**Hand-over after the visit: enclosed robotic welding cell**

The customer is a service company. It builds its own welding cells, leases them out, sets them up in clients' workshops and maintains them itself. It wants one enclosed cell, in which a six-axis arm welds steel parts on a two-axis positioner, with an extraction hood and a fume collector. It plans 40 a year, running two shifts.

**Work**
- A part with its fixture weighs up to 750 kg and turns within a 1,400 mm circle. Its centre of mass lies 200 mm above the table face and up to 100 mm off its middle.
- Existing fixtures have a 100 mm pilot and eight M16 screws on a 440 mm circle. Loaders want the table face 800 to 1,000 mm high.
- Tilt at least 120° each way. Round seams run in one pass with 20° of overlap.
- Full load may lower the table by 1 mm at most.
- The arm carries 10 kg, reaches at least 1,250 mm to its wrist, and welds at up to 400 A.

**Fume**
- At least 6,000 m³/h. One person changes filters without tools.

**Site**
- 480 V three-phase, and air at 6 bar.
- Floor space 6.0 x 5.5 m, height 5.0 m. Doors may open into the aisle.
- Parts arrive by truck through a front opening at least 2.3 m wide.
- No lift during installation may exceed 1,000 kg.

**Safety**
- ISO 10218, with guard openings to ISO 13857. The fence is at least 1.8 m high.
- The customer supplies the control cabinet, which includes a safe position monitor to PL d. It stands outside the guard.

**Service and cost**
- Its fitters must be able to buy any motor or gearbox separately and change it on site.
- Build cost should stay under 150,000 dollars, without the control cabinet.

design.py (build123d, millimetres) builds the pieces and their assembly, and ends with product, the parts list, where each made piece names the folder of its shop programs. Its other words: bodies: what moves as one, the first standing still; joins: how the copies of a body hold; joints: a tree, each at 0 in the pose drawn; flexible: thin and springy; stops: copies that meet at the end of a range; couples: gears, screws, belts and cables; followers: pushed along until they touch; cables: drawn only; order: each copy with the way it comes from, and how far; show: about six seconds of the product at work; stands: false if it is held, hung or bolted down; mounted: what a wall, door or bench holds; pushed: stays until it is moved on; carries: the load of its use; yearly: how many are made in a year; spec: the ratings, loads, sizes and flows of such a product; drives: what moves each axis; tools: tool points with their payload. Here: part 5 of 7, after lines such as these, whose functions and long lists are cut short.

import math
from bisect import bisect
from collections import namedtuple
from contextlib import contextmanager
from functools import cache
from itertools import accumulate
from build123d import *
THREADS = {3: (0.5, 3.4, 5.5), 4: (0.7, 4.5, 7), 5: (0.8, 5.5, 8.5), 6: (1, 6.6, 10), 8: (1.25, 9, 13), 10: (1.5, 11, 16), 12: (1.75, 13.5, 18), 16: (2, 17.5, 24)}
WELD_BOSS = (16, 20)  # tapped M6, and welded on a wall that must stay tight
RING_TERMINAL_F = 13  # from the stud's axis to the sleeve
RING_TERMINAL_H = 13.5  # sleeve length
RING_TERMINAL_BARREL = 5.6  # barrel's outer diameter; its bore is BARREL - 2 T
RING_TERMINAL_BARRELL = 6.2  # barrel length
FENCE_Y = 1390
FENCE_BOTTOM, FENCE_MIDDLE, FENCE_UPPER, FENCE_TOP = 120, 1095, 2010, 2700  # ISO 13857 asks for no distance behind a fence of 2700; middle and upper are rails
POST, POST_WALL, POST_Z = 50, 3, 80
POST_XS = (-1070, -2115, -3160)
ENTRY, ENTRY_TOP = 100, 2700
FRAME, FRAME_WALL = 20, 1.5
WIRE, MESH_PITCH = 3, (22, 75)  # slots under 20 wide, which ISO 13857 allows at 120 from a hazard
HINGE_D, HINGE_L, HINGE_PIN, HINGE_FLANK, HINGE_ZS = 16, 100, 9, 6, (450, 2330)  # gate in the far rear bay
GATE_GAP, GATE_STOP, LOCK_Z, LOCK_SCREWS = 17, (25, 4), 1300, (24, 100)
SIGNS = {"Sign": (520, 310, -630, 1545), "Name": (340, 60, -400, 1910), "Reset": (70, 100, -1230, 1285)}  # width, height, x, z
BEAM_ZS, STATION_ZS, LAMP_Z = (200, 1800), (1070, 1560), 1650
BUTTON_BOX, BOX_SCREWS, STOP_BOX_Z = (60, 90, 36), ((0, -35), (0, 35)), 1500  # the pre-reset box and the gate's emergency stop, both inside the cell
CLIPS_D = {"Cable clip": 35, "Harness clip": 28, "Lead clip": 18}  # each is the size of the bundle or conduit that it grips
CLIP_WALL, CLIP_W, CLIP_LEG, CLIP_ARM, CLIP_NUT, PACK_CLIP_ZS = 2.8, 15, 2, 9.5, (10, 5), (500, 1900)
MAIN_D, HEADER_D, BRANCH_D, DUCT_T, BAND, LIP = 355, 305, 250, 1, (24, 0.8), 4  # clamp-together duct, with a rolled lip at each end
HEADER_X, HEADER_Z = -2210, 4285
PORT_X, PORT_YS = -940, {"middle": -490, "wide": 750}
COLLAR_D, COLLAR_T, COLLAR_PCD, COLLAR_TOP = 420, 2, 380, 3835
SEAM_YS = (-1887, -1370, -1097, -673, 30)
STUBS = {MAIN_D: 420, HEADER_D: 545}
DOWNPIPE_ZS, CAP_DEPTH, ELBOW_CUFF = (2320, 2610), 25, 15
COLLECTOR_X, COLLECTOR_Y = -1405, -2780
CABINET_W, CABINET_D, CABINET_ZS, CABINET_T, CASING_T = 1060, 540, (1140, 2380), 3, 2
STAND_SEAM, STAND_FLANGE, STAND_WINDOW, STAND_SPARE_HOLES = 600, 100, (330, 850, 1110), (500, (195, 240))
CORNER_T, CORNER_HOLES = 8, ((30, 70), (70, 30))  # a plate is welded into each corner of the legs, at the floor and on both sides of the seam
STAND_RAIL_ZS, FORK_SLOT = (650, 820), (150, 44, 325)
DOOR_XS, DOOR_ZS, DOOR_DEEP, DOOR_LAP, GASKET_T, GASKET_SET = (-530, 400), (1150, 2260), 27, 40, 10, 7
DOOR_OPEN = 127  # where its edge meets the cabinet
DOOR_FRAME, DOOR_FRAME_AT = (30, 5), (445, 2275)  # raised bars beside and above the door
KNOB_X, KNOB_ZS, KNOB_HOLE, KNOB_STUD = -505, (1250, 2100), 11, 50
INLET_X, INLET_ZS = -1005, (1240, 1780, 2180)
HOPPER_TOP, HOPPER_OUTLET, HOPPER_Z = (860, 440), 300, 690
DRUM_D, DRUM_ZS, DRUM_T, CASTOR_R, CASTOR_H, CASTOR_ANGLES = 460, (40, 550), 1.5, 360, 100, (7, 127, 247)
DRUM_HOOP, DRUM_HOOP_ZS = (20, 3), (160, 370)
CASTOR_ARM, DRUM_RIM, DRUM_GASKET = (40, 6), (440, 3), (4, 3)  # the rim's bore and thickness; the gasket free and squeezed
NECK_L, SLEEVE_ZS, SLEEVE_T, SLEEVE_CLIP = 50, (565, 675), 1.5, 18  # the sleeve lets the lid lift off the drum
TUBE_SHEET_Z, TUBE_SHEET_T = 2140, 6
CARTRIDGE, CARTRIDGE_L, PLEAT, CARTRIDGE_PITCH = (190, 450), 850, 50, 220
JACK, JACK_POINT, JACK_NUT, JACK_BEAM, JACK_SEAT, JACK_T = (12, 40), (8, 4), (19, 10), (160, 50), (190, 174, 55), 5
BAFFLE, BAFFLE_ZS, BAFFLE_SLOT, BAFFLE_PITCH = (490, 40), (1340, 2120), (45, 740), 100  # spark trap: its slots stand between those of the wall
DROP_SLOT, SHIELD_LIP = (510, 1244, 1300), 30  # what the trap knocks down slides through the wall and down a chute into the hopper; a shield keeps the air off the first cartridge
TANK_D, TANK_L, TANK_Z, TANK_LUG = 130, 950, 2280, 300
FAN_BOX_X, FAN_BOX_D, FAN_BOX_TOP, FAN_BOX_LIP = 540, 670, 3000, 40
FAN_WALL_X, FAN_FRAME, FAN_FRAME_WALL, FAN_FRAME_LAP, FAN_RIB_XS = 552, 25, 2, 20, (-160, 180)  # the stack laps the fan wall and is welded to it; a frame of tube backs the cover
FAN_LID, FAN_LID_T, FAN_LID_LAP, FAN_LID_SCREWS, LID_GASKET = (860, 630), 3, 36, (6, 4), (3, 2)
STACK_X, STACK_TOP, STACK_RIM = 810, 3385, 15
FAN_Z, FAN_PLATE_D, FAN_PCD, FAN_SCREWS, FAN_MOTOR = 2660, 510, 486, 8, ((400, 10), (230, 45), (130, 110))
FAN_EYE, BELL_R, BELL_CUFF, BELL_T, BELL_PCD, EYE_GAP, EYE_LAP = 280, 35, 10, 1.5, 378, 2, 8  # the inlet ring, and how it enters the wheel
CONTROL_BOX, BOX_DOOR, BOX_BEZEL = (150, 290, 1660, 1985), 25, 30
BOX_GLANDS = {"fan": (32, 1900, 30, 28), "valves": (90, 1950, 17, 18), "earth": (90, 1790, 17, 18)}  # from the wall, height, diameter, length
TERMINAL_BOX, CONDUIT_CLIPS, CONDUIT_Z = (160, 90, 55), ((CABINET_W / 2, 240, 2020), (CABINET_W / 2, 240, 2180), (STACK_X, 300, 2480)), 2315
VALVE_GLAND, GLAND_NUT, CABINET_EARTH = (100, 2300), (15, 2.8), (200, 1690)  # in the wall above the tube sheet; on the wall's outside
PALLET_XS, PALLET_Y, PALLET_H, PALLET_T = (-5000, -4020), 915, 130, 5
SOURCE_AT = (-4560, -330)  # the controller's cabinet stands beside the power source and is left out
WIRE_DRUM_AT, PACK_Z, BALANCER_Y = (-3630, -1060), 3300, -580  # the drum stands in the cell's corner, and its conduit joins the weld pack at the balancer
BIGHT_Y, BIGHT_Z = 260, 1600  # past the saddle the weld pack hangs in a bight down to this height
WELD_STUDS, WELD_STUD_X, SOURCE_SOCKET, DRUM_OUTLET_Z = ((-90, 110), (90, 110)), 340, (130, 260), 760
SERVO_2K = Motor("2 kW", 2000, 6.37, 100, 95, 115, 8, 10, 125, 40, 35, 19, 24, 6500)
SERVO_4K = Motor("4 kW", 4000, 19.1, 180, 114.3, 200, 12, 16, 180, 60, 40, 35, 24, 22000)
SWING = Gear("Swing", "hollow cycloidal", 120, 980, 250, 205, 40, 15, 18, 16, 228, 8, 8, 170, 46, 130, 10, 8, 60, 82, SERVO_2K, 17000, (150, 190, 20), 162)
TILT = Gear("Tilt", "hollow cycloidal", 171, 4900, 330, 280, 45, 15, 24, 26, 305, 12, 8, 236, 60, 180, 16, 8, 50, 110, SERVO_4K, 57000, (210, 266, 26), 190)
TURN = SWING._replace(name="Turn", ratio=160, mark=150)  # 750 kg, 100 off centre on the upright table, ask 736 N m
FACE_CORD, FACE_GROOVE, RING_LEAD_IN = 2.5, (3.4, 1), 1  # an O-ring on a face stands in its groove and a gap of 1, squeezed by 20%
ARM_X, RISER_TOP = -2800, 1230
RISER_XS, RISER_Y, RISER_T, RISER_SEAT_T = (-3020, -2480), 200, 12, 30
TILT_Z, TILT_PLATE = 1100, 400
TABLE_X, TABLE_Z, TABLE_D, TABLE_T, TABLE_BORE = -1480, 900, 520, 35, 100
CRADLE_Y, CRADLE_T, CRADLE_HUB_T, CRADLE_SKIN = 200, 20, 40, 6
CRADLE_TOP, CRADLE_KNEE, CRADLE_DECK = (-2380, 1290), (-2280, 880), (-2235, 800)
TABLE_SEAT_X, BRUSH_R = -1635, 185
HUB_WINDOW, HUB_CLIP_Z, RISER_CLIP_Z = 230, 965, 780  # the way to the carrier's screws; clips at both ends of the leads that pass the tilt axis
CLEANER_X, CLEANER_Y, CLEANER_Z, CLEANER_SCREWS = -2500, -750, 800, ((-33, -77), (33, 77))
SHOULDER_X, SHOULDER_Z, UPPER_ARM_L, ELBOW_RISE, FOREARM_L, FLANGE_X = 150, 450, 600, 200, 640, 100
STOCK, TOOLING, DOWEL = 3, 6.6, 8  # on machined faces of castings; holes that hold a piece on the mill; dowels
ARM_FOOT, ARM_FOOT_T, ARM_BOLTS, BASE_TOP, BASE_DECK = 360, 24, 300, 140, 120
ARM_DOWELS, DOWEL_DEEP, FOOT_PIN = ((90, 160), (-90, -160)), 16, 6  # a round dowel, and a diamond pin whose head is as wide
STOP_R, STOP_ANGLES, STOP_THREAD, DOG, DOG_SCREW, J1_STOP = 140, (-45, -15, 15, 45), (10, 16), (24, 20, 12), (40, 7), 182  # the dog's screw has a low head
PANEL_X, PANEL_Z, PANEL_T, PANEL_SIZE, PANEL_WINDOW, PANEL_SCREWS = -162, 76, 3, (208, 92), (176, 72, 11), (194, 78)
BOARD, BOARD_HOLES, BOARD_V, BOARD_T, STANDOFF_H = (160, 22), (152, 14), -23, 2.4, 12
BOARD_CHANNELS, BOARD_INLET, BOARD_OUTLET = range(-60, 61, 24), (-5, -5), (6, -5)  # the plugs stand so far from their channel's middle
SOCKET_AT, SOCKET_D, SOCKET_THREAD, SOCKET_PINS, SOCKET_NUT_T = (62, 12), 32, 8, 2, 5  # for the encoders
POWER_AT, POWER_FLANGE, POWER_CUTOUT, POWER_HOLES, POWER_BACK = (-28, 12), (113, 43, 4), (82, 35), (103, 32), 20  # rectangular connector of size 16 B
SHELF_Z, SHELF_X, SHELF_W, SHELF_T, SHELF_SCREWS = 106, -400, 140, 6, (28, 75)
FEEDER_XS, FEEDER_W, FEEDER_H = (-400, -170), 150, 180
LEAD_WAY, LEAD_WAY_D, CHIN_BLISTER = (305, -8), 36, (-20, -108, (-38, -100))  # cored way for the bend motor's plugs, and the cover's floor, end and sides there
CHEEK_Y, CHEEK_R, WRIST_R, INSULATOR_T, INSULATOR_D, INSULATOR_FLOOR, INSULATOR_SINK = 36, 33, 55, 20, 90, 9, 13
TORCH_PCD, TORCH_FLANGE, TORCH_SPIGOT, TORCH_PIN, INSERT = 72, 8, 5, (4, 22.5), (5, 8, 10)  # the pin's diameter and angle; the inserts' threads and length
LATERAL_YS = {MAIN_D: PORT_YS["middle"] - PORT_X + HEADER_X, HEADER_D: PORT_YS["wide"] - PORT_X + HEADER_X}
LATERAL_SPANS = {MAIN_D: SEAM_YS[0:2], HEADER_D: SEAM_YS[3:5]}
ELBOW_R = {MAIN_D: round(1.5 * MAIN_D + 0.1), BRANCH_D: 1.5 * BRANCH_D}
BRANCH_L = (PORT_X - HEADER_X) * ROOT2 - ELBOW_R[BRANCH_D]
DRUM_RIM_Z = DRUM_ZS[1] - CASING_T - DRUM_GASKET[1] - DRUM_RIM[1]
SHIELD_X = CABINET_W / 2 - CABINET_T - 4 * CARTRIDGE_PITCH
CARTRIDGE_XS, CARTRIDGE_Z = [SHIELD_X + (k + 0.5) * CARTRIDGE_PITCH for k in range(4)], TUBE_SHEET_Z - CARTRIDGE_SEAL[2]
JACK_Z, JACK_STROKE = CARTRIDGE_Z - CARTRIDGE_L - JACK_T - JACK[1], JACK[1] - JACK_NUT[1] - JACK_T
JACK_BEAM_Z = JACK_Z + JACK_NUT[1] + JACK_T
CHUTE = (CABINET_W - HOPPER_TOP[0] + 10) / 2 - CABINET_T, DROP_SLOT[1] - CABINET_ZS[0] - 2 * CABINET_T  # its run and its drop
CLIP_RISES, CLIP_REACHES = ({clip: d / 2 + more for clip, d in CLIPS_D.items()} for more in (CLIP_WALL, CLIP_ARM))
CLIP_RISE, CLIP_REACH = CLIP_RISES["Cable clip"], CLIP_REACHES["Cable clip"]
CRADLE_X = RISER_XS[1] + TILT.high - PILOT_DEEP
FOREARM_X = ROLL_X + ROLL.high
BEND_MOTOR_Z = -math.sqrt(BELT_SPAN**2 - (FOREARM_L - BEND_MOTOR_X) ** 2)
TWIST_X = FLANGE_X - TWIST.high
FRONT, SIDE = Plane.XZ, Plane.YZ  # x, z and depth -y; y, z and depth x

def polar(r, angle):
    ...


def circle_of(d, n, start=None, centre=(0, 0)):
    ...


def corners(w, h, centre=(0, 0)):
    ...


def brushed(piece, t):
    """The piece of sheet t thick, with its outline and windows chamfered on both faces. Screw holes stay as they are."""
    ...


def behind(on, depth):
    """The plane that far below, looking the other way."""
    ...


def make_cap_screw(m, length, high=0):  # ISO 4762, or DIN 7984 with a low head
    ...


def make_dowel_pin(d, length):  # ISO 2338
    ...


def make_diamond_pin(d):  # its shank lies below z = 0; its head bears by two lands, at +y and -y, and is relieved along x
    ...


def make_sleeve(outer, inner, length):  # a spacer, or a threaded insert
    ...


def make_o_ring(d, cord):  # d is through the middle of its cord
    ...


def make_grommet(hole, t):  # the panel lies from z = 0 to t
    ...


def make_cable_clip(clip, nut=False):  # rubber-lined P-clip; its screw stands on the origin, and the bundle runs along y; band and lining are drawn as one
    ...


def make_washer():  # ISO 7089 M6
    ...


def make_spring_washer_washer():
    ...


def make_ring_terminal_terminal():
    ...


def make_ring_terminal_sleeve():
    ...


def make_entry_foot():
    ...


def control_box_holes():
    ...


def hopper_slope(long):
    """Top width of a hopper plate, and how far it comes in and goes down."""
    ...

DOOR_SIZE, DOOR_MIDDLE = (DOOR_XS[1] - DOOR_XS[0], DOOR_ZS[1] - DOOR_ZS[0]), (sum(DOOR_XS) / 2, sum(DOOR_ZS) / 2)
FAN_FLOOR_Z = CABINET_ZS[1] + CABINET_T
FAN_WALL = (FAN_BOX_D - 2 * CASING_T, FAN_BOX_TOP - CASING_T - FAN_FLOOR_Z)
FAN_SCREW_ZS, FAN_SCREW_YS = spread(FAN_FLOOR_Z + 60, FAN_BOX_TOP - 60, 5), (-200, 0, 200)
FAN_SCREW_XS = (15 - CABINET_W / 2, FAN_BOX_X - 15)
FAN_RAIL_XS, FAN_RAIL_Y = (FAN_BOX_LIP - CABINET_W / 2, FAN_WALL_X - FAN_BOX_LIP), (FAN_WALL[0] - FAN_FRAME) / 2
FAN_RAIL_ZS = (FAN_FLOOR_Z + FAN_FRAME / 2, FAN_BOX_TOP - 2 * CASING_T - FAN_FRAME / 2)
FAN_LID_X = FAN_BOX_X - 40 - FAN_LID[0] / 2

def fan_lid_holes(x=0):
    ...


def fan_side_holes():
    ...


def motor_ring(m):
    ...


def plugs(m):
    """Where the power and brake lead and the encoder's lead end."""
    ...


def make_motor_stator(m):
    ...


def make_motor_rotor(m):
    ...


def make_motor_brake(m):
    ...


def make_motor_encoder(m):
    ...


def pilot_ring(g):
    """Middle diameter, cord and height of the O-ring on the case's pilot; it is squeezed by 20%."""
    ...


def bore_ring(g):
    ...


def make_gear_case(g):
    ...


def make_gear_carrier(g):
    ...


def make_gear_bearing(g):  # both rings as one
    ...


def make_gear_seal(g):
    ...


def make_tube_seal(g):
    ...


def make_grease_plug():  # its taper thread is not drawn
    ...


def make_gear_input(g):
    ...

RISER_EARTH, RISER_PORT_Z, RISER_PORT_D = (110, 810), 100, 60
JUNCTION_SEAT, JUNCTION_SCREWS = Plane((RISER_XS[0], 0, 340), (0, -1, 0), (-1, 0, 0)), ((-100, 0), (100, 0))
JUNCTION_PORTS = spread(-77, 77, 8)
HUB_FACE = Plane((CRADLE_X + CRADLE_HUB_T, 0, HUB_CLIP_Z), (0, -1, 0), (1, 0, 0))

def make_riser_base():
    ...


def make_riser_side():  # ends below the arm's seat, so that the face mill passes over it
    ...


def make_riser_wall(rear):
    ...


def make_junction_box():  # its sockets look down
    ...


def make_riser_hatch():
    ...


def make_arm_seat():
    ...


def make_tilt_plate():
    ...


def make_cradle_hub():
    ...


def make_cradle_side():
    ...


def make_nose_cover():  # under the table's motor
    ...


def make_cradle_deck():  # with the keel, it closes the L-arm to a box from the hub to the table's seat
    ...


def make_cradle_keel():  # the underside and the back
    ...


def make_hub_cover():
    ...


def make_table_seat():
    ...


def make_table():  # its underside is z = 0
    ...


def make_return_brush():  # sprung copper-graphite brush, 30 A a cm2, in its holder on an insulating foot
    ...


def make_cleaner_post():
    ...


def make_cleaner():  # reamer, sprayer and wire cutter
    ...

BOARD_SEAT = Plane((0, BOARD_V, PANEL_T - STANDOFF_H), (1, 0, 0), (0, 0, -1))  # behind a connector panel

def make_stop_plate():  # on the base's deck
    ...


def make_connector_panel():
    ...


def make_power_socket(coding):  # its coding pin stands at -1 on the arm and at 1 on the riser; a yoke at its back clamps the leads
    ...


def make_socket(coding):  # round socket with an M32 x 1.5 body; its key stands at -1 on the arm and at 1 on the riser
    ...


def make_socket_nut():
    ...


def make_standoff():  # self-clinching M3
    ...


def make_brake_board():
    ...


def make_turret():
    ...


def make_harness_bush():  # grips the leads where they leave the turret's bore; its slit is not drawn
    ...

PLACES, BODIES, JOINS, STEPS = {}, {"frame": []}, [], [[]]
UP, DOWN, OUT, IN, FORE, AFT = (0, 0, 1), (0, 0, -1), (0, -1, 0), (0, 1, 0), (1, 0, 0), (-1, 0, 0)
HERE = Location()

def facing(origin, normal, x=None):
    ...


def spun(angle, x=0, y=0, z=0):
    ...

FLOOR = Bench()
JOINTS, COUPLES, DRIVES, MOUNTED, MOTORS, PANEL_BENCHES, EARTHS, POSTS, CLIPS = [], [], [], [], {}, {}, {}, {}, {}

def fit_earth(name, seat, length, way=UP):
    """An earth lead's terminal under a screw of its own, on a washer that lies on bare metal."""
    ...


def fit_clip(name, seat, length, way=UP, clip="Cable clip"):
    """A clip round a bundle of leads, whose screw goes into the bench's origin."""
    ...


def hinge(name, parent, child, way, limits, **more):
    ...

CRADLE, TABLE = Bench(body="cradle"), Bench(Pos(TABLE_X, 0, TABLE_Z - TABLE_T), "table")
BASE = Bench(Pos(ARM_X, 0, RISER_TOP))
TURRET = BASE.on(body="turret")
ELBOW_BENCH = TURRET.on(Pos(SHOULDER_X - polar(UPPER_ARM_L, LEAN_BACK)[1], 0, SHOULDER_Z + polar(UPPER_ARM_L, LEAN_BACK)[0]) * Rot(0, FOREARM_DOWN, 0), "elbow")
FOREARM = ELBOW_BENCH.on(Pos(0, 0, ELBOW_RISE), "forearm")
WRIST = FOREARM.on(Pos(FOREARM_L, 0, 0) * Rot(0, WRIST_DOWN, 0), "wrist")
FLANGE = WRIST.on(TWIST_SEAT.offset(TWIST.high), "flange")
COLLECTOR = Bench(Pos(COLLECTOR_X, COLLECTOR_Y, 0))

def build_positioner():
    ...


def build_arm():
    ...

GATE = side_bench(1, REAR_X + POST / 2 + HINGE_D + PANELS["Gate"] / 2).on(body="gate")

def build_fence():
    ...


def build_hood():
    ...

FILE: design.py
def build_collector():
    c, (low, top), x, y, t = COLLECTOR, CABINET_ZS, CABINET_W / 2, CABINET_D / 2, CABINET_T
    end = lambda way, at, z: Plane((at, 0, z), (0, -way, 0), (-way, 0, 0))
    stand_corners = {way: [c.on(spun(90 + 90 * way) * corner) for corner in (spun(0, t - x, t - y), spun(-90, t - x, y - t))] for way in (-1, 1)}
    corner_plates = lambda way, z, leg: [corner.fit("Corner plate", Pos(0, 0, z), (1, 1, 0), 20, weld=leg) for corner in stand_corners[way]]
    for way in (-1, 1):
        with c.group(f"stand leg {(way + 3) // 2}"):
            leg = c.fit("Lower stand leg", end(way, way * x, STAND_SEAM / 2))
            MOUNTED.extend(corner_plates(way, 0, leg))
            corner_plates(way, STAND_SEAM - CORNER_T, leg)
    with c.group("drum", OUT, 750):
        welded = [c.fit("Drum bottom", Pos(0, 0, DRUM_ZS[0]))]
        shell = c.fit("Drum shell", Pos(0, 0, DRUM_ZS[0] + CASING_T), weld=welded)
        c.put([c.copy("Drum hoop", Pos(0, 0, z), weld=shell) for z in DRUM_HOOP_ZS], UP, 420)
        rim = c.fit("Drum rim", Pos(0, 0, DRUM_RIM_Z), weld=shell)
        for angle in CASTOR_ANGLES:
            welded.append(c.on(spun(angle)).fit("Castor arm", HERE, DOWN, weld=welded))
        for angle in CASTOR_ANGLES:
            c.on(spun(angle)).fit("Castor", Pos(CASTOR_R, 0, 0), DOWN, 30)
            c.on(spun(angle)).nuts(Plane.XY.offset(CASTOR_H + CASTOR_ARM[1]), [(CASTOR_R, 0)], 10)
        c.fit("Drum gasket", Pos(0, 0, DRUM_RIM_Z + DRUM_RIM[1]), travel=20, glue=rim)
    with c.group("drum lid", UP, 30):
        lid = c.fit("Drum lid", Pos(0, 0, DRUM_ZS[1] - CASING_T))
        necks = [c.fit("Hopper neck", Pos(0, 0, DRUM_ZS[1]), weld=lid)]
    c.fit(f"Band {DRUM_D}", spun(90, z=DRUM_ZS[1] - LIP), "opened", clamp=[rim, lid])
    sleeve = c.fit("Drum sleeve")
    c.put([c.copy("Sleeve clip", spun(90, z=z), clamp=sleeve) for z in (SLEEVE_ZS[0] + SLEEVE_CLIP, SLEEVE_ZS[1] - SLEEVE_CLIP)], UP, 120)
    door_pivots = [Pos(DOOR_XS[1] + HINGE_D / 2, -y - HINGE_D / 2, z) for z in (DOOR_ZS[0] + 200, DOOR_ZS[1] - 200)]
    with c.group("collector body"):
        floor = c.fit("Cabinet floor", Pos(0, 0, low))
        back = c.fit("Cabinet back", weld=floor)
        chute = c.on(Plane((t - x, 0, DROP_SLOT[1] - t), (CHUTE[0], 0, -CHUTE[1]), (CHUTE[1], 0, CHUTE[0]))).fit("Spark chute", travel=30, weld=[floor, back])
        front = c.fit("Cabinet front", HERE, (1, -1, 1), weld=[floor, back, chute])
        with c.group("jack beam", UP, 1200):
            beam = c.fit("Jack beam", behind(Plane((sum(CARTRIDGE_XS) / 4, 0, JACK_BEAM_Z)), 0))
            c.put([c.copy("Weld nut M12", Pos(u, 0, JACK_Z), weld=beam) for u in CARTRIDGE_XS], DOWN, 20)
            shield = c.fit("Spark shield", end(1, SHIELD_X, (TUBE_SHEET_Z + CARTRIDGE_Z - CARTRIDGE_L) / 2), AFT, 30, weld=beam)
        JOINS.append([beam, front, "weld"])
        c.fit("Tube sheet", Pos(0, 0, TUBE_SHEET_Z), travel=300, weld=[back, front, shield])
        plates = []
        for angle in (0, 90, 180, 270):
            long = angle % 180 == 0
            _, run, drop = hopper_slope(long)
            slope = c.on(Rot(0, 0, angle) * Plane((0, -HOPPER_TOP[long] / 2, low), FORE, (0, -drop, -run)).location)
            plates.append(slope.fit("Long hopper plate" if long else "Short hopper plate", travel=30, weld=[floor, *plates[-1:], *plates[: angle == 270]]))
        outlet = c.fit("Hopper outlet", Pos(0, 0, HOPPER_Z), DOWN, 30, weld=plates)
        necks.append(c.fit("Hopper neck", Pos(0, 0, HOPPER_Z - NECK_L), DOWN, weld=outlet))
        legs = c.put([c.copy("Upper stand leg", end(way, way * x, (STAND_SEAM + low) / 2), weld=floor) for way in (-1, 1)], DOWN)
        for way, leg in zip((-1, 1), legs):
            corner_plates(way, STAND_SEAM, leg)
        for way in (-1, 1):
            c.fit("Stand rail", facing((0, way * y, sum(STAND_RAIL_ZS) / 2), (0, -way, 0)), (0, way, 0), 50, weld=legs)
        c.fit("Inlet baffle", end(-1, -x - BAFFLE[1], sum(BAFFLE_ZS) / 2), AFT, weld=back)
        wrap = c.fit("Inlet wrap", HERE, AFT, weld=back)
        c.fit("Inlet cheek", Pos(0, t - y, 0), OUT, 30, weld=[wrap, front])
        c.fit("Inlet cheek", Pos(0, y - 2 * t, 0), IN, 30, weld=[wrap, back])  # clear of the back's bend
        inlet = c.fit("Inlet neck", Pos(HEADER_X - COLLECTOR_X, 0, INLET_ZS[2]), weld=wrap)
        c.put([c.copy("Hinge pin", place * spun(90), weld=front) for place in door_pivots], OUT, 30)
        c.fit("Door frame head", facing((DOOR_XS[0] + 10, -y, DOOR_FRAME_AT[1]), OUT), OUT, 30, weld=front)
        c.fit("Door frame post", facing((DOOR_FRAME_AT[0], -y, DOOR_FRAME_AT[1]), OUT, DOWN), OUT, 30, weld=front)
        deck = c.fit("Fan floor", Pos(0, 0, top), weld=[back, front])
        gable = c.fit("Fan box end", end(-1, -x, FAN_FLOOR_Z + FAN_WALL[1] / 2), weld=deck)
        wall = c.fit("Fan wall", end(1, FAN_WALL_X, FAN_FLOOR_Z + FAN_WALL[1] / 2), weld=deck)
        for way in (-1, 1):
            sill, head = (facing((0, way * FAN_RAIL_Y, z), FORE, (0, way, 0)) for z in FAN_RAIL_ZS)
            rail = c.fit("Lower fan rail", sill, (0, way, 0), 50, weld=deck)
            ribs = c.put([c.copy("Fan rib", Pos(u, way * FAN_RAIL_Y, 0), weld=rail) for u in FAN_RIB_XS])
            c.fit("Upper fan rail", head, (0, way, 0), 50, weld=[gable, wall, *ribs])
        stack = c.fit("Stack", HERE, FORE, weld=[deck, wall])
        c.fit("Fan ring", facing((STACK_X - CASING_T, 0, FAN_Z), AFT), [(-20, 0, 0), (0, 0, 1000)], weld=stack)
        rear = c.fit("Stack back", Pos(FAN_BOX_X, 0, 0), travel=450, weld=[stack, wall])
        c.fit("Stack rim", Pos((FAN_BOX_X + STACK_X) / 2, 0, STACK_TOP), travel=30, weld=[stack, rear])
        earth, conduit = c.on(facing((x, *CABINET_EARTH), FORE, UP)), [c.on(facing((u, v - CLIP_REACHES["Lead clip"], z), FORE, OUT)) for u, v, z in CONDUIT_CLIPS]
        for boss_seat, host in zip((earth, *conduit), (front, front, front, stack)):
            boss_seat.fit("Weld boss", travel=30, weld=host)
    JOINS.extend([sleeve, neck, "press"] for neck in necks)
    for way in (-1, 1):
        for corner, side in zip(stand_corners[way], (way, -way)):
            corner.screws(10, 30, Plane.XY.offset(STAND_SEAM + CORNER_T), CORNER_HOLES)
            under = corner.on(behind(Plane.XY, CORNER_T - STAND_SEAM))
            c.put([under.copy("Lock nut M10", Pos(u, -v)) for u, v in CORNER_HOLES], [(0, 0, -25), (-way * STAND_FLANGE, 0, 0), (0, side * STAND_FLANGE, 0)])
    gland = c.on(facing((x, *VALVE_GLAND), FORE))
    gland.fit("Cable gland", travel=20)
    gland.fit("Gland nut", Pos(0, 0, -t - GLAND_NUT[1]), DOWN, 20)
    fit_earth("collector", earth.on(Pos(0, 0, WELD_BOSS[1])), 16)
    for k, boss_seat in enumerate(conduit):
        fit_clip(f"conduit {k}", boss_seat.on(Pos(0, 0, WELD_BOSS[1])), 12, clip="Lead clip")
    c.fit("Pulse tank", Pos(0, y - t, TANK_Z), [(0, -45, 0), (0, 0, 250)])
    c.screws(8, 16, facing((0, y, TANK_Z), IN), [(-TANK_LUG, 0), (TANK_LUG, 0)])
    c.fit("Fan cover", travel=650)
    c.screws(4.8, 13, FRONT.offset(FAN_BOX_D / 2), fan_side_holes())
    c.screws(4.8, 13, behind(FRONT, FAN_BOX_D / 2), [(u, -z) for u, z in fan_side_holes()])
    c.screws(4.8, 13, Plane.XY.offset(FAN_BOX_TOP), [(u, v) for u in FAN_SCREW_XS for v in FAN_SCREW_YS])
    c.fit("Lid gasket", Pos(FAN_LID_X, 0, FAN_BOX_TOP), travel=30)
    c.fit("Fan box lid", Pos(FAN_LID_X, 0, FAN_BOX_TOP + LID_GASKET[1]), travel=30)
    c.screws(4.8, 16, Plane.XY.offset(FAN_BOX_TOP + LID_GASKET[1] + FAN_LID_T), fan_lid_holes(FAN_LID_X))
    eye = c.on(facing((FAN_WALL_X, 0, FAN_Z), FORE))
    eye.fit("Inlet ring", travel=300)
    eye.screws(4.8, 13, Plane.XY.offset(BELL_T), circle_of(BELL_PCD, 4))
    fan = c.on(facing((STACK_X, 0, FAN_Z), FORE))
    by = fan.put([fan.copy("Fan motor"), fan.on(body="fan").copy("Fan wheel")], UP, 300)
    fan.screws(8, 16, Plane.XY.offset(4), circle_of(FAN_PCD, FAN_SCREWS))
    hinge("fan", c, fan.on(body="fan"), UP, None)
    DRIVES.append({"joint": "fan", "by": by, "rated": 20, "peak": 30, "speed": 3500 * 6, "brake": False})
    c.fit("Collector control box", Pos(x, 0, 0), FORE)
    c.screws(6, 12, facing((x - t, 0, 0), AFT, OUT), control_box_holes())
    for u in CARTRIDGE_XS[::-1]:
        inward, out = [(CARTRIDGE_XS[2] - u, 0, 0)] * (u > CARTRIDGE_XS[2]), (0, -550, 0)  # the last place lies behind the jamb, and over the floor's rim
        seat = c.fit("Jack seat", behind(Plane((u, 0, CARTRIDGE_Z - CARTRIDGE_L)), 0), [(0, 0, JACK_SEAT[2]), *inward, out])
        c.put([c.copy("Cartridge", Pos(u, 0, CARTRIDGE_Z), rests=seat), c.copy("Cartridge gasket", Pos(u, 0, CARTRIDGE_Z))], [(0, 0, -JACK_STROKE), *inward, out])
        STEPS[-1][-1]["aside"] = {seat: [0, 0, -JACK_STROKE]}
        under_beam = [(0, 0, -40), (0, -JACK_BEAM[0] + 25, 0), (0, 0, 82)]
        c.fit("Jack knob", behind(Plane((u, 0, JACK_Z)), 0), [(0, 0, -JACK[1] - JACK_POINT[1] - 1), *inward, *under_beam, out])
    c.fit("Door gasket", FRONT.offset(y), OUT, 30, glue=front)
    c.rivet_nuts(FRONT.offset(y), [(KNOB_X, z) for z in KNOB_ZS], front, 8)
    face, leaf = -y - GASKET_SET - DOOR_DEEP, c.on(body="door")
    with leaf.group("door", [(0, 0, 45), (0, -60, 0)]):
        skin = leaf.on(facing((DOOR_MIDDLE[0], face, DOOR_MIDDLE[1]), IN))
        door = skin.fit("Collector door")
        liner = skin.fit("Door liner", weld=door)
        leaf.put([leaf.copy("Hinge socket", place * spun(180), weld=liner) for place in door_pivots], FORE, 30)  # their beads take in the door's skin too
    undone = {}
    for name, z in zip(("lower knob", "upper knob"), KNOB_ZS):
        knob, undone[name] = c.on(facing((KNOB_X, face, z), OUT), name), 8 * 360
        knob.fit("Door knob", travel=KNOB_STUD + 10)
        hinge(name, c, knob, UP, [0, undone[name]], type="screw", pitch=THREADS[8][0], comes_out=True)
    hinge("door", c, leaf.on(door_pivots[0]), UP, [0, DOOR_OPEN], holds_by="hand", lifts_off=True, after=undone)
    return inlet


def build_ducts(necks, inlet):
    def band(seam, d, *ends):
        seam.fit(f"Band {d}", HERE, "opened", clamp=ends)

    def join_on(last, seam, d, piece, place=HERE):
        """The next piece against the open end at the seam, whose z looks along the duct, and a band round both lips."""
        new = seam.fit(piece, place, travel=30)
        band(seam, d, last, new)
        return new

    header = lambda y: FLOOR.on(Plane((HEADER_X, y, HEADER_Z), DOWN, IN))
    down = lambda z: FLOOR.on(Plane((HEADER_X, COLLECTOR_Y, z), IN, UP))
    ports, elbows = {kind: FLOOR.on(spun(135, PORT_X, y, COLLAR_TOP)) for kind, y in PORT_YS.items()}, {}
    with FLOOR.group("ducts", UP, 40):
        lowest = down(DOWNPIPE_ZS[0]).fit("Make-up pipe")
        last = join_on(lowest, down(DOWNPIPE_ZS[1]), MAIN_D, "Downpipe")
        last = join_on(last, down(HEADER_Z - ELBOW_R[MAIN_D]), MAIN_D, f"Duct elbow {MAIN_D}", Rot(0, 0, 180))
        last = join_on(last, header(COLLECTOR_Y + ELBOW_R[MAIN_D]), MAIN_D, "Main pipe")
        for d, kind, pipe in ((MAIN_D, "middle", "Near branch pipe"), (HEADER_D, "wide", "Far branch pipe")):
            crotch = FLOOR.on(Plane((HEADER_X, LATERAL_YS[d], HEADER_Z), FORE, IN))
            branch = crotch.on(Rot(0, 45, 0))
            lateral, stub = crotch.put([crotch.copy(f"Lateral {d}"), branch.copy(f"Stub {d}")], UP, 30)
            band(header(LATERAL_SPANS[d][0]), d, last, lateral)
            stub = join_on(stub, branch.on(spun(90, z=STUBS[d])), BRANCH_D, pipe)
            elbows[kind] = ports[kind].fit(f"Duct elbow {BRANCH_D}", Rot(0, 0, -90), OUT, 30)
            band(branch.on(spun(90, z=BRANCH_L)), BRANCH_D, stub, elbows[kind])
            if d == MAIN_D:
                last = join_on(lateral, header(SEAM_YS[1]), MAIN_D, "Duct reducer")
                last = join_on(last, header(SEAM_YS[2]), HEADER_D, "Header pipe")
        join_on(lateral, header(SEAM_YS[4]), HEADER_D, "Duct cap", behind(Plane.XY, -CAP_DEPTH))
    band(down(DOWNPIPE_ZS[0]), MAIN_D, inlet, lowest)
    for kind, port in ports.items():
        band(port, BRANCH_D, necks[kind], elbows[kind])


def build_supply():
    pallet = FLOOR.fit("Pallet", Pos(sum(PALLET_XS) / 2, 0, PALLET_H) * Rot(180, 0, 0))
    FLOOR.fit("Power source", Pos(*SOURCE_AT, PALLET_H), rests=pallet)
    FLOOR.fit("Wire drum", Pos(*WIRE_DRUM_AT, 0))


build_positioner()
with BASE.group("arm"):
    build_arm()
for bolt in corners(ARM_BOLTS, ARM_BOLTS):
    BASE.screws(16, 50, Plane.XY.offset(ARM_FOOT_T), [bolt])
build_fence()
build_supply()
build_ducts(build_hood(), build_collector())

# ======== Cables
# Rails. 480 V three-phase with earth, from the site's fuses: 20 A to the controller (left out), 40 A to the power source, 16 A to the collector's control box.
#   Controller's 680 V bus to eight drives; its 24 V 10 A to the brakes and the safety circuit; 5 V 2 A to the encoders.
#   Power source: arc 10 to 40 V, 450 A on 107 mm2; feeder 40 V 8 A. Collector's box: fan 480 V 11 A, pulse valves 24 V 1 A.
#   Each motor's lead has an earth core. Riser and collector have an earth screw each. What hangs on the fence takes 24 V only.
# The site's cables and its hoses for air (6 bar) and shielding gas end at the inlets, and the controller's cables at the sockets: they are not drawn
# The leads have slack for the whole of every range but J3's, which is the bare arm's: the weld pack would wind round the elbow beyond J3 -120, and the controller limits it
#   once the torch is fitted, simplified. J1's leads take up its turn in a loop in the base, and the tilt's twist along its axis between two clips. The torch's swivel frees J4 and J6,
#   and its cable bows for J5. The harness is gripped on every link: by the turret's bush, by clips on upper arm, elbow and forearm, and by a tie on the wrist.
# Drives 1 to 6 reach J1 to J6 through the arm's power socket, drives 7 and 8 the tilt and the table through the riser's; each guards its motor against overload, and stops on a collision's torque.
#   Peak current and cores: tilt 24 A on 2.5 mm2; J1, J2 and table 15 A on 1.5; J3 7 A on 0.75; J4 4 A, J5 2 A and J6 1.5 A on 0.5.
#   The power sockets hold 830 V modules for the phases and a module of its own for the brakes. No plug fits any socket but its own.
# Each motor's brake (24 V, 0.3 to 1 A) is a pair in its power lead. It has its own output in the controller, with a release button, and its own 2 A fuse and suppressor on the brake board.
# Each encoder has a screened lead of its own from the round socket to its drive's input. An axis is mastered where the marks on its link and its reducer's case meet.
# Both emergency stops (2 NC), both light curtain bars (2 OSSD) and the gate lock (2 NC and its coil) go by the junction box to the controller's two safety relays.
#   These stop in category 1: the drives brake the axes and the brakes close before the contactors cut the drives' bus. At the first instant they also
#   open the power source's safe enable (2 channels; it ends the arc and the feeder's supply), and the torch cleaner's 24 V, whose valve dumps its air.
#   A safe position monitor in the controller (two channels, category 3, PL d, as ISO 10218-1 asks of a limiting device) reads both channels of every encoder, and trips the same two relays.
#   It is delivered set and sealed: J1 within 180, J2 and J3 within their ranges, and elbow, feeder, wrist and torch tip within a box 200 inside the fence, the light curtain and the hood's curtains, and 850 from the gap under the fence.
#   It adds the stopping distance at the present speed, so the arm is at rest within that box. J1's hard stop stands behind it.
#   Whoever leaves the cell last presses the pre-reset inside it, and within 10 s the reset on the button station, which looks into the entry and is out of reach from inside.
# Buttons, lamp and torch cleaner go by the junction box to the I/O board, and so do the power source's start, job and arc-on lines.
# Arc: power source, weld lead, feeder, torch cable, torch; work, table, return brush, return lead, power source.

CABLES, LEAD_FINISHES = [], ("black rubber", "dark grey rubber")  # of the power and the encoder leads
POWER_LEADS, ENCODER_LEAD = {"tilt": 13, "table": 11, "J1": 11, "J2": 11, "J3": 9, "J4": 8, "J5": 8, "J6": 8}, 5  # screened servo cable, with the brake's pair
TRUNK = {"J2": (30, 60), "J3": (90, 0), "J1": (150, 120), "J4": (210, 180), "J5": (270, 240), "J6": (330, 300)}  # the angles of each power and encoder lead in the turret's bore
HARNESS = {"J3": (90, 45), "J4": (180, 135), "J5": (270, 225), "J6": (0, 315)}  # and in the sleeve beyond the shoulder, where they lie close
TRUNK_RS, HARNESS_RS, HARNESS_BEND, TILT_LANE = (10, 16), (6.2, 10), 90, 6  # the bundle runs so far above the tilt axis, clear of the motor


def cable(d, way, finish="black rubber", radius=0):
    """Lays a cable along the corners of its way, and rounds each as widely as its neighbours allow."""
    points = [q for _, q in way]
    runs = [(b - a).normalized() for a, b in zip(points, points[1:])]
    turns = [0, *(math.tan(math.radians(a.get_angle(b)) / 2) for a, b in zip(runs, runs[1:])), 0]
    room = [((b - a).length - 1) / max(s + t, 0.01) for a, b, s, t in zip(points, points[1:], turns, turns[1:])]
    spots = [(way[0][0], points[0], runs[0])]
    for k in range(1, len(way) - 1):
        reach = turns[k] * min(room[k - 1], room[k], radius or max(6 * d, 50))
        spots += [(way[k][0], points[k] - runs[k - 1] * reach, runs[k - 1]), (way[k][0], points[k] + runs[k] * reach, runs[k])][: 2 if reach > 0.5 else 1]
    spots.append((way[-1][0], points[-1], runs[-1]))
    CABLES.append({"d": d, "finish": finish, "through": [[body, [round(v, 2) for v in at], [round(v, 4) for v in run]] for body, at, run in spots]})


def lane(way, shift):
    """The way of one cable in a bundle, which it starts at that shift from."""
    runs = [(b - a).normalized() for (_, a), (_, b) in zip(way, way[1:])]
    shift, out = Vector(shift), []
    for (body, at), came, goes in zip(way, [runs[0], *runs], [*runs, runs[-1]]):
        mitre = (came + goes).normalized()
        shift -= came * (shift.dot(mitre) / came.dot(mitre))
        out.append((body, at + shift))
        shift -= goes * shift.dot(goes)
    return out


def lanes_through(before, after, shift):
    """Both ways start at the same place of the bundle, and lead apart."""
    return lane(before, shift)[:0:-1] + lane(after, shift)


def to_plug(joint, lead, out):
    m, case = MOTORS[joint]
    x, y, z = plugs(m)[lead]
    return case.via((x, y + out, z), (x, y, z))


def to_earth(name):
    return EARTHS[name].via(*((RING_TERMINAL_F + x, 0, RING_TERMINAL_BARREL / 2) for x in (RING_TERMINAL_H + 30, RING_TERMINAL_BARRELL)))


def from_socket(name, lead, k, out):
    """Lead k, straight back from the power socket (0) or the encoders' (1)."""
    if lead:
        (u, v), z = circle_of(12, 6, centre=SOCKET_AT)[k], SOCKET_PINS
    else:
        u, v, z = POWER_AT[0] + 13 * (k - 2.5), POWER_AT[1] + 5, -POWER_BACK
    return PANEL_BENCHES[name].via((u, v, PANEL_T + z), (u, v, PANEL_T + z - out))


def through_clip(name, shift, ends):
    return CLIPS[name].via(*((shift[0], y, shift[1]) for y in ends))


def lay_brake_leads(name, lanes):
    """Each pair goes from the power socket to its channel of the brake board, and from there into the sleeve of its power lead."""
    panel = PANEL_BENCHES[name]
    for x, k in zip(BOARD_CHANNELS, lanes):
        for (u, v), out, rise in ((BOARD_INLET, 20, -13), (BOARD_OUTLET, 32, -6)):
            start = from_socket(name, 0, k, out)
            lower = Vector(panel.way((0, rise, 0)))
            cable(2.5, [(body, at + lower) for body, at in start] + panel.on(BOARD_SEAT).via((x + u, v, out + 8), (x + u, v, BOARD_T)), "red rubber")


def lay_arm_leads():
    lay_brake_leads("arm", range(6))
    loop = BASE.via((0, 0, BASE_TOP), (0, 0, 24), (-85, -60, 24), (-10, -130, 24), (110, -64, 24), (112, 66, 40), (10, 126, 70), (-45, 75, 75))
    held = through_clip("holder 0", (0, 0), (130, 8)) + through_clip("holder 1", (0, 0), (-70,))
    rise = TURRET.via((0, 0, 420), (0, 0, 730), (-205, 0, 730), (-130, 50, 470)) + held  # slack for the shoulder
    shelf = through_clip("shelf 0", (0, 0), (-130,)) + through_clip("shelf 1", (0, 0), (15,))
    sleeve = rise + ELBOW_BENCH.via((-130, -180, -270), (-350, -190, -50)) + shelf  # and for the elbow
    cable(CLIPS_D["Harness clip"], sleeve, "black fabric", HARNESS_BEND)
    cable(CLIPS_D["Lead clip"], through_clip("forearm", (0, 0), (15, -15)), "black fabric")
    for k, (joint, angles) in enumerate(TRUNK.items()):
        for lead, finish in enumerate(LEAD_FINISHES):
            way = from_socket("arm", lead, k, (38, 75)[lead]) + lanes_through(loop, loop[:1] + TURRET.via((0, 0, 300)), polar(TRUNK_RS[lead], angles[lead]))
            plug = MOTORS[joint][1].point(*plugs(MOTORS[joint][0])[lead])
            if joint == "J1":
                way += TURRET.via((5, 125, plug[2] - RISER_TOP)) + to_plug(joint, lead, 65)
            elif joint == "J2":
                way += TURRET.via((8, 60 + 20 * lead, 350), (8, plug[1], SHOULDER_Z)) + to_plug(joint, lead, 10)[1:]
            else:
                way += lane(sleeve, polar(HARNESS_RS[lead], HARNESS[joint][lead]))
                way += past_the_elbow(joint, lead, way[-1][1])
            cable(ENCODER_LEAD if lead else POWER_LEADS[joint], way, finish, HARNESS_BEND * (joint in HARNESS))


def past_the_elbow(joint, lead, start):
    """A lead's way from the sleeve's end under the feeder's shelf to its plug."""
    u, v, w = (ELBOW_BENCH.at.inverse() * Pos(start)).position
    side = {"J3": 125 + 35 * lead, "J4": 105 + 10 * lead, "J5": 125 + 10 * lead, "J6": 143 + 10 * lead}[joint]
    way = ELBOW_BENCH.via((u, side, w))
    if joint == "J3":
        return way + to_plug(joint, lead, 75)
    if joint == "J4":
        return way + to_plug(joint, lead, side - 36)
    across, high = polar(16, {"J5": 150, "J6": 70}[joint] - 35 * lead)
    x, z = (-85 if joint == "J5" else -110) + 10 * lead, ELBOW_RISE + high + 10
    way += ELBOW_BENCH.via((x, side, z + 12), (x, across, z), (-25, across, z - 10)) + FOREARM.via((FOREARM_X + 40, across, high), (160, *polar(24, {"J5": 215, "J6": 165}[joint] - 25 * lead)))
    way += through_clip("forearm", {"J5": ((0, -4), (5.2, 0)), "J6": ((0, 4), (-5.2, 0))}[joint][lead], (25, -25))
    if joint == "J5":
        x, y = LEAD_WAY[0] - 6 * lead, LEAD_WAY[1] + 8 - 16 * lead
        return way + FOREARM.via((x, y, -28), (x, y, BEND_MOTOR_Z)) + to_plug(joint, lead, 0)[1:]
    coil = [(290 + 15 * n + 9 * lead, *polar(42, 180 - 60 * n)) for n in range(13)]  # slack for the wrist, round the torch cable
    return way + FOREARM.via(*coil) + through_clip("wrist", ((-7, 2.5), (-5.5, -4))[lead], (36, 4, -4)) + to_plug(joint, lead, 0)[1:]


def through_tilt(y, z):
    """From the riser's clip over the tilt motor, through the reducer and down to the hub's clip; y and z are from the tilt axis."""
    back, front = RISER_XS[0] + RISER_T + CLIP_RISE, HUB_FACE.origin.X + CLIP_RISE
    inward = z - TILT_LANE
    return (FLOOR.via((back - inward, y, RISER_CLIP_Z - 30), (back - inward, y, TILT_Z + z), (RISER_XS[1] - 20, y, TILT_Z + z))
            + CRADLE.via((CRADLE_X + 1, y, TILT_Z + z), (front + inward, y, TILT_Z + z), (front + inward, y, HUB_CLIP_Z - 30)))


def lay_positioner_leads():
    lay_brake_leads("riser", (0, 2))
    cable(3.5, from_socket("riser", 0, 5, 60) + to_earth("riser"), "green rubber")
    for lead, (finish, (y, z)) in enumerate(zip(LEAD_FINISHES, ((-10, 3), (-6, 14)))):
        cable(ENCODER_LEAD if lead else POWER_LEADS["tilt"], from_socket("riser", lead, 0, 160) + to_plug("tilt", lead, 160), finish)
        way = through_tilt(y, z)
        down = [("cradle", way[-1][1] + Vector(0, 0, -200))]
        cable(ENCODER_LEAD if lead else POWER_LEADS["table"], from_socket("riser", lead, 2, 110) + [("frame", way[0][1] + Vector(0, 0, -70))] + way[1:-1] + down + to_plug("table", lead, 450), finish)

def lay_weld_leads():
    source, drum, (x, y) = FLOOR.on(Pos(*SOURCE_AT, PALLET_H)), FLOOR.on(Pos(*WIRE_DRUM_AT, 0)), (WIRE_DRUM_AT[0], BALANCER_Y)
    edge, back, brush = PALLET_XS[1] + 60, FEEDER_XS[0], TABLE_X - BRUSH_R - 10

    def from_source(y, z, x=WELD_STUD_X):
        _, v, w = source.point(0, y, z)
        return source.via((x, y, z)) + FLOOR.via((edge, v, w), (edge, v, 12))

    def over_the_balancer(d, start, shift, v, w, end=back):
        """The pack hangs in a bight from the saddle to the feeder. It is 3100 long or more, and the feeder is never further off than 3060."""
        drop = lane(FLOOR.via((x, y, PACK_Z), (x, y + 70, PACK_Z), (x, y + BIGHT_Y, PACK_Z), (x, y + BIGHT_Y, BIGHT_Z - v)), shift)
        feeder = ELBOW_BENCH.via((back - 470, v, w), (end, v, w))
        cable(d, start + drop + FLOOR.via((feeder[0][1].X, v, BIGHT_Z - v)) + feeder, radius=400)

    post = [q for z in PACK_CLIP_ZS[::-1] for q in through_clip(f"pack {z}", (0, 0), (-30, 30))]
    foot = post[-1][1]
    climb = FLOOR.via((x, y, PACK_Z), (x, y - 70, PACK_Z), (x, y - 340, PACK_Z), (foot.X, foot.Y, PACK_CLIP_ZS[1] + 300)) + post + FLOOR.via((foot.X, foot.Y, 380), (foot.X + 90, foot.Y + 110, 28), (foot.X + 90, foot.Y + 260, 28))
    for d, start, shift, at in ((20, from_source(*WELD_STUDS[0]), (-6, 0, 0), (-45, SHELF_Z + 50)),  # the weld lead, the feeder's control, and the shielding gas
                                (8, from_source(-20, 160, 315), (7, 0, 7), (-20, SHELF_Z + 35)), (8, from_source(20, 160, 315), (7, 0, -7), (25, SHELF_Z + 35))):
        over_the_balancer(d, start + [(body, Vector(foot.X + 90, start[-1][1].Y, 28)) for body, _ in start[-1:]] + lane(climb, shift)[-2:0:-1], shift, *at)
    conduit = drum.via((0, 0, DRUM_OUTLET_Z), (0, 0, DRUM_OUTLET_Z + 300)) + FLOOR.via((x + 17, WIRE_DRUM_AT[1], PACK_Z), (x + 17, y - 70, PACK_Z))
    over_the_balancer(11, conduit, (17, 0, 0), 0, ELBOW_RISE, back - 20)
    bow = FOREARM.via((250, 0, 0), (340, 0, 18), (430, 0, -26), (540, 0, 68))  # 960 long: 905 reach with the wrist straight, and 946 at the ends of J5
    cable(18, ELBOW_BENCH.via((FEEDER_XS[1] + 20, 0, ELBOW_RISE), (0, 0, ELBOW_RISE)) + bow + WRIST.via((-70, 0, 0), (TWIST_X - 20, 0, 0)) + FLANGE.via((0, 0, INSULATOR_T - TORCH_SPIGOT)))
    port = FLOOR.via((-3600, -120, 12), (-3330, 0, RISER_PORT_Z), (RISER_XS[0] + 200, 0, RISER_PORT_Z), (RISER_XS[0] + 200, 90, 480), (RISER_XS[0] + RISER_T + CLIP_RISE, 6, 660))
    way = through_tilt(6, TILT_LANE + 3)
    cable(20, from_source(*WELD_STUDS[1]) + port + way + CRADLE.via((way[-1][1].X, 6, 760), (way[-1][1].X + 150, 40, 680), (brush, 0, 680), (brush, 0, CRADLE_DECK[1] - 2)))


def lay_signal_leads():
    def to_box(port, y):
        x, v, z = FLOOR.on(JUNCTION_SEAT).point(JUNCTION_PORTS[port], -37, 24)
        return FLOOR.via((-3330, y, 4), (-3330 - 8 * port, v + math.copysign(90, y), 40), (x - 60, v, 200), (x, v, z - 60), (x, v, z))

    def along_fence(way, k, x):
        y, z = way * (FENCE_Y - 75), FENCE_BOTTOM + 10 + 7 * k
        return FLOOR.via((x, y, z), (POST_XS[2] + 200, y, z), (POST_XS[2] + 40 + 8 * k, y - way * 120, 4))

    for way, port in ((-1, 7), (1, 0)):
        y = way * (FENCE_Y - ENTRY / 2 - 16)
        cable(5, FLOOR.via((0, y, BEAM_ZS[0])) + along_fence(way, 0, 0) + to_box(port, way * 600))
    y = -FENCE_Y + 20
    station = FLOOR.via((ENTRY / 2 + 6, y, STATION_ZS[0]), (ENTRY / 2 + 6, y, 300), (ENTRY / 2 + 6, y + 55, 230))
    cable(6, station + along_fence(-1, 1, ENTRY / 2 + 6) + to_box(6, -590))
    cable(4, FLOOR.via((ENTRY / 2 + 6, -FENCE_Y, STATION_ZS[1]), (ENTRY / 2 + 6, -FENCE_Y, LAMP_Z - 18)))
    _, _, x, z = SIGNS["Reset"]
    y = FRAME / 2 + WIRE + BUTTON_BOX[2] / 2 - FENCE_Y
    cable(5, FLOOR.via((x, y, z - BUTTON_BOX[1] / 2), (x, y, 260)) + along_fence(-1, 2, x - 60) + to_box(5, -580))
    y = FENCE_Y - POST / 2 - 18
    cable(5, FLOOR.via((POST_XS[2], y, LOCK_Z - 70), (POST_XS[2], y, 200), (POST_XS[2] - 30, y - 160, 4)) + to_box(1, 590))
    x, z = POST_XS[2], STOP_BOX_Z - BUTTON_BOX[1] / 2
    cable(5, FLOOR.via((x, y, z), (x, y, z - 35), (x + 45, y, z - 90), (x + 45, y, 200), (x, y - 160, 4)) + to_box(2, 580))
    socket = FLOOR.on(Pos(*SOURCE_AT, PALLET_H)).point(WELD_STUD_X, *SOURCE_SOCKET)
    cable(8, FLOOR.via(socket, (PALLET_XS[1] + 60, *socket[1:]), (PALLET_XS[1] + 60, socket[1], 5)) + to_box(3, socket[1]))
    cable(6, FLOOR.via((CLEANER_X - 64, CLEANER_Y, CLEANER_Z), (CLEANER_X - 64, CLEANER_Y, 4)) + to_box(4, -570))


def lay_collector_leads():
    wall, side = CABINET_W / 2, CONTROL_BOX[1] / 2
    from_box = {name: lambda y, x=x, z=z, length=length: [(wall + x, side + length, z), (wall + x, y, z)] for name, (x, z, _, length) in BOX_GLANDS.items()}
    (_, near, _), _, (_, far, _) = CONDUIT_CLIPS
    off, _, _, length = BOX_GLANDS["fan"]
    cable(CLIPS_D["Lead clip"], COLLECTOR.via(*from_box["fan"](near), (wall + off, near, CONDUIT_Z), (STACK_X + off, far, CONDUIT_Z), (STACK_X + off, far, FAN_Z), (STACK_X + off, TERMINAL_BOX[0] + length, FAN_Z)), "grey steel")
    y, z = VALVE_GLAND
    cable(6, COLLECTOR.via(*from_box["valves"](side + 50), (wall + 90, side + 50, z - 200), (wall + 60, y, z), (wall + 23, y, z), (wall - 9, y, z), (wall - 33, y, z), (wall - 33, 0, z), (CARTRIDGE_XS[-1] + 35, 0, z)))
    cable(3.5, COLLECTOR.via(*from_box["earth"](CABINET_EARTH[0])) + to_earth("collector"), "green rubber")


lay_arm_leads()
lay_positioner_leads()
lay_weld_leads()
lay_signal_leads()
lay_collector_leads()


def copies(piece, shape):
    return [place * shape for place in PLACES[piece]]


if __name__ == "__main__":
    assembly = Compound(children=[
        *copies("Riser base", make_riser_base()),  # Riser base
        *copies("Riser side", brushed(make_riser_side(), RISER_T)),  # Riser side
        *copies("Riser back", make_riser_wall(True)),  # Riser back
        *copies("Riser front", make_riser_wall(False)),  # Riser front
        *copies("Grommet 60x12", make_grommet(60, 12)),  # Grommet 60x12
        *copies("Washer M6", make_washer()),  # Washer M6
        *copies("Ring terminal", make_ring_terminal_terminal()),  # Ring terminal
        *copies("Terminal sleeve", make_ring_terminal_sleeve()),  # Terminal sleeve
        *copies("Spring lock washer", make_spring_washer_washer()),  # Spring lock washer
        *copies("Cap screw M6x16", make_cap_screw(6, 16)),  # Cap screw M6x16
        *copies("Cable clip", make_cable_clip("Cable clip")),  # Cable clip
        *copies("Cap screw M6x12", make_cap_screw(6, 12)),  # Cap screw M6x12
        *copies("Tilt plate", make_tilt_plate()),  # Tilt plate
        *copies("Dowel pin", make_dowel_pin(DOWEL, 2 * DOWEL_DEEP)),  # Dowel pin
        *copies("Cap screw M12x30", make_cap_screw(12, 30)),  # Cap screw M12x30
        *copies("Arm seat", make_arm_seat()),  # Arm seat
        *copies("Diamond pin 8", make_diamond_pin(8)),  # Diamond pin 8
        *copies("Tilt reducer case", make_gear_case(TILT)),  # Tilt reducer case
        *copies("Tilt reducer seal", make_gear_seal(TILT)),  # Tilt reducer seal
        *copies("Tilt main bearing", make_gear_bearing(TILT)),  # Tilt main bearing
        *copies("Tilt grease plug", make_grease_plug()),  # Tilt grease plug
        *copies("Tilt reducer carrier", make_gear_carrier(TILT)),  # Tilt reducer carrier
        *copies("Tilt pilot O-ring", make_o_ring(*pilot_ring(TILT)[:2])),  # Tilt pilot O-ring
        *copies("Tilt bore O-ring", make_o_ring(bore_ring(TILT), FACE_CORD)),  # Tilt bore O-ring
        *copies("Tilt tube seal", make_tube_seal(TILT)),  # Tilt tube seal
        *copies("Cap screw M12x50", make_cap_screw(12, 50)),  # Cap screw M12x50
        *copies("4 kW motor stator", make_motor_stator(SERVO_4K)),  # 4 kW motor stator
        *copies("4 kW motor brake", make_motor_brake(SERVO_4K)),  # 4 kW motor brake
        *copies("4 kW motor encoder", make_motor_encoder(SERVO_4K)),  # 4 kW motor encoder
        *copies("4 kW motor rotor", make_motor_rotor(SERVO_4K)),  # 4 kW motor rotor
        *copies("4 kW motor O-ring", make_o_ring(motor_ring(SERVO_4K), FACE_CORD)),  # 4 kW motor O-ring
        *copies("Tilt reducer input", make_gear_input(TILT)),  # Tilt reducer input
        *copies("Cap screw M8x20", make_cap_screw(8, 20)),  # Cap screw M8x20
        *copies("Riser hatch", brushed(make_riser_hatch(), CASING_T)),  # Riser hatch
        *copies("Connector panel", brushed(make_connector_panel(), PANEL_T)),  # Connector panel
        *copies("Standoff M3x12", make_standoff()),  # Standoff M3x12
        *copies("Riser socket", make_socket(1)),  # Riser socket
        *copies("Socket nut", make_socket_nut()),  # Socket nut
        *copies("Riser power socket", make_power_socket(1)),  # Riser power socket
        *copies("Cap screw M4x8", make_cap_screw(4, 8)),  # Cap screw M4x8
        *copies("Brake board", make_brake_board()),  # Brake board
        *copies("Cap screw M3x8", make_cap_screw(3, 8)),  # Cap screw M3x8
        *copies("Cap screw M4x10", make_cap_screw(4, 10)),  # Cap screw M4x10
        *copies("Junction box", make_junction_box()),  # Junction box
        *copies("Cradle side", brushed(make_cradle_side(), CRADLE_T)),  # Cradle side
        *copies("Cradle keel", make_cradle_keel()),  # Cradle keel
        *copies("Cradle deck", make_cradle_deck()),  # Cradle deck
        *copies("Cradle hub", make_cradle_hub()),  # Cradle hub
        *copies("Table seat", make_table_seat()),  # Table seat
        *copies("Cap screw M16x65", make_cap_screw(16, 65)),  # Cap screw M16x65
        *copies("Hub cover", brushed(make_hub_cover(), CASING_T)),  # Hub cover
        *copies("Cap screw M5x10", make_cap_screw(5, 10)),  # Cap screw M5x10
        *copies("Turn reducer case", make_gear_case(TURN)),  # Turn reducer case
        *copies("Turn reducer seal", make_gear_seal(TURN)),  # Turn reducer seal
        *copies("Turn main bearing", make_gear_bearing(TURN)),  # Turn main bearing
        *copies("Turn grease plug", make_grease_plug()),  # Turn grease plug
        *copies("Turn reducer carrier", make_gear_carrier(TURN)),  # Turn reducer carrier
        *copies("Turn pilot O-ring", make_o_ring(*pilot_ring(TURN)[:2])),  # Turn pilot O-ring
        *copies("Turn bore O-ring", make_o_ring(bore_ring(TURN), FACE_CORD)),  # Turn bore O-ring
        *copies("Turn tube seal", make_tube_seal(TURN)),  # Turn tube seal
        *copies("Cap screw M8x30", make_cap_screw(8, 30)),  # Cap screw M8x30
        *copies("2 kW motor stator", make_motor_stator(SERVO_2K)),  # 2 kW motor stator
        *copies("2 kW motor brake", make_motor_brake(SERVO_2K)),  # 2 kW motor brake
        *copies("2 kW motor encoder", make_motor_encoder(SERVO_2K)),  # 2 kW motor encoder
        *copies("2 kW motor rotor", make_motor_rotor(SERVO_2K)),  # 2 kW motor rotor
        *copies("2 kW motor O-ring", make_o_ring(motor_ring(SERVO_2K), FACE_CORD)),  # 2 kW motor O-ring
        *copies("Turn reducer input", make_gear_input(TURN)),  # Turn reducer input
        *copies("Cap screw M5x12", make_cap_screw(5, 12)),  # Cap screw M5x12
        *copies("Cap screw M8x25", make_cap_screw(8, 25)),  # Cap screw M8x25
        *copies("Nose cover", brushed(make_nose_cover(), CASING_T)),  # Nose cover
        *copies("Return brush", make_return_brush()),  # Return brush
        *copies("Table", make_table()),  # Table
        *copies("Cap screw M10x35", make_cap_screw(10, 35)),  # Cap screw M10x35
        *copies("Stand plate", make_entry_foot()),  # Stand plate
        *copies("Cleaner post", make_cleaner_post()),  # Cleaner post
        *copies("Torch cleaner", make_cleaner()),  # Torch cleaner
        *copies("Cap screw M12x25", make_cap_screw(12, 25)),  # Cap screw M12x25
        *copies("Turret", make_turret()),  # Turret
        *copies("Harness bush", make_harness_bush()),  # Harness bush
        *copies("Swing reducer case", make_gear_case(SWING)),  # Swing reducer case
        *copies("Swing reducer seal", make_gear_seal(SWING)),  # Swing reducer seal
        *copies("Swing main bearing", make_gear_bearing(SWING)),  # Swing main bearing
        *copies("Swing grease plug", make_grease_plug()),  # Swing grease plug
        *copies("Swing reducer carrier", make_gear_carrier(SWING)),  # Swing reducer carrier
        *copies("Swing pilot O-ring", make_o_ring(*pilot_ring(SWING)[:2])),  # Swing pilot O-ring
        *copies("Swing bore O-ring", make_o_ring(bore_ring(SWING), FACE_CORD)),  # Swing bore O-ring
        *copies("Swing tube seal", make_tube_seal(SWING)),  # Swing tube seal
        *copies("Stop dog", make_sleeve(DOG[0], DOG[2] + 1, DOG[1])),  # Stop dog
        *copies("Low screw M12x40", make_cap_screw(DOG[2], *DOG_SCREW)),  # Low screw M12x40
        *copies("Stop plate", make_stop_plate()),  # Stop plate
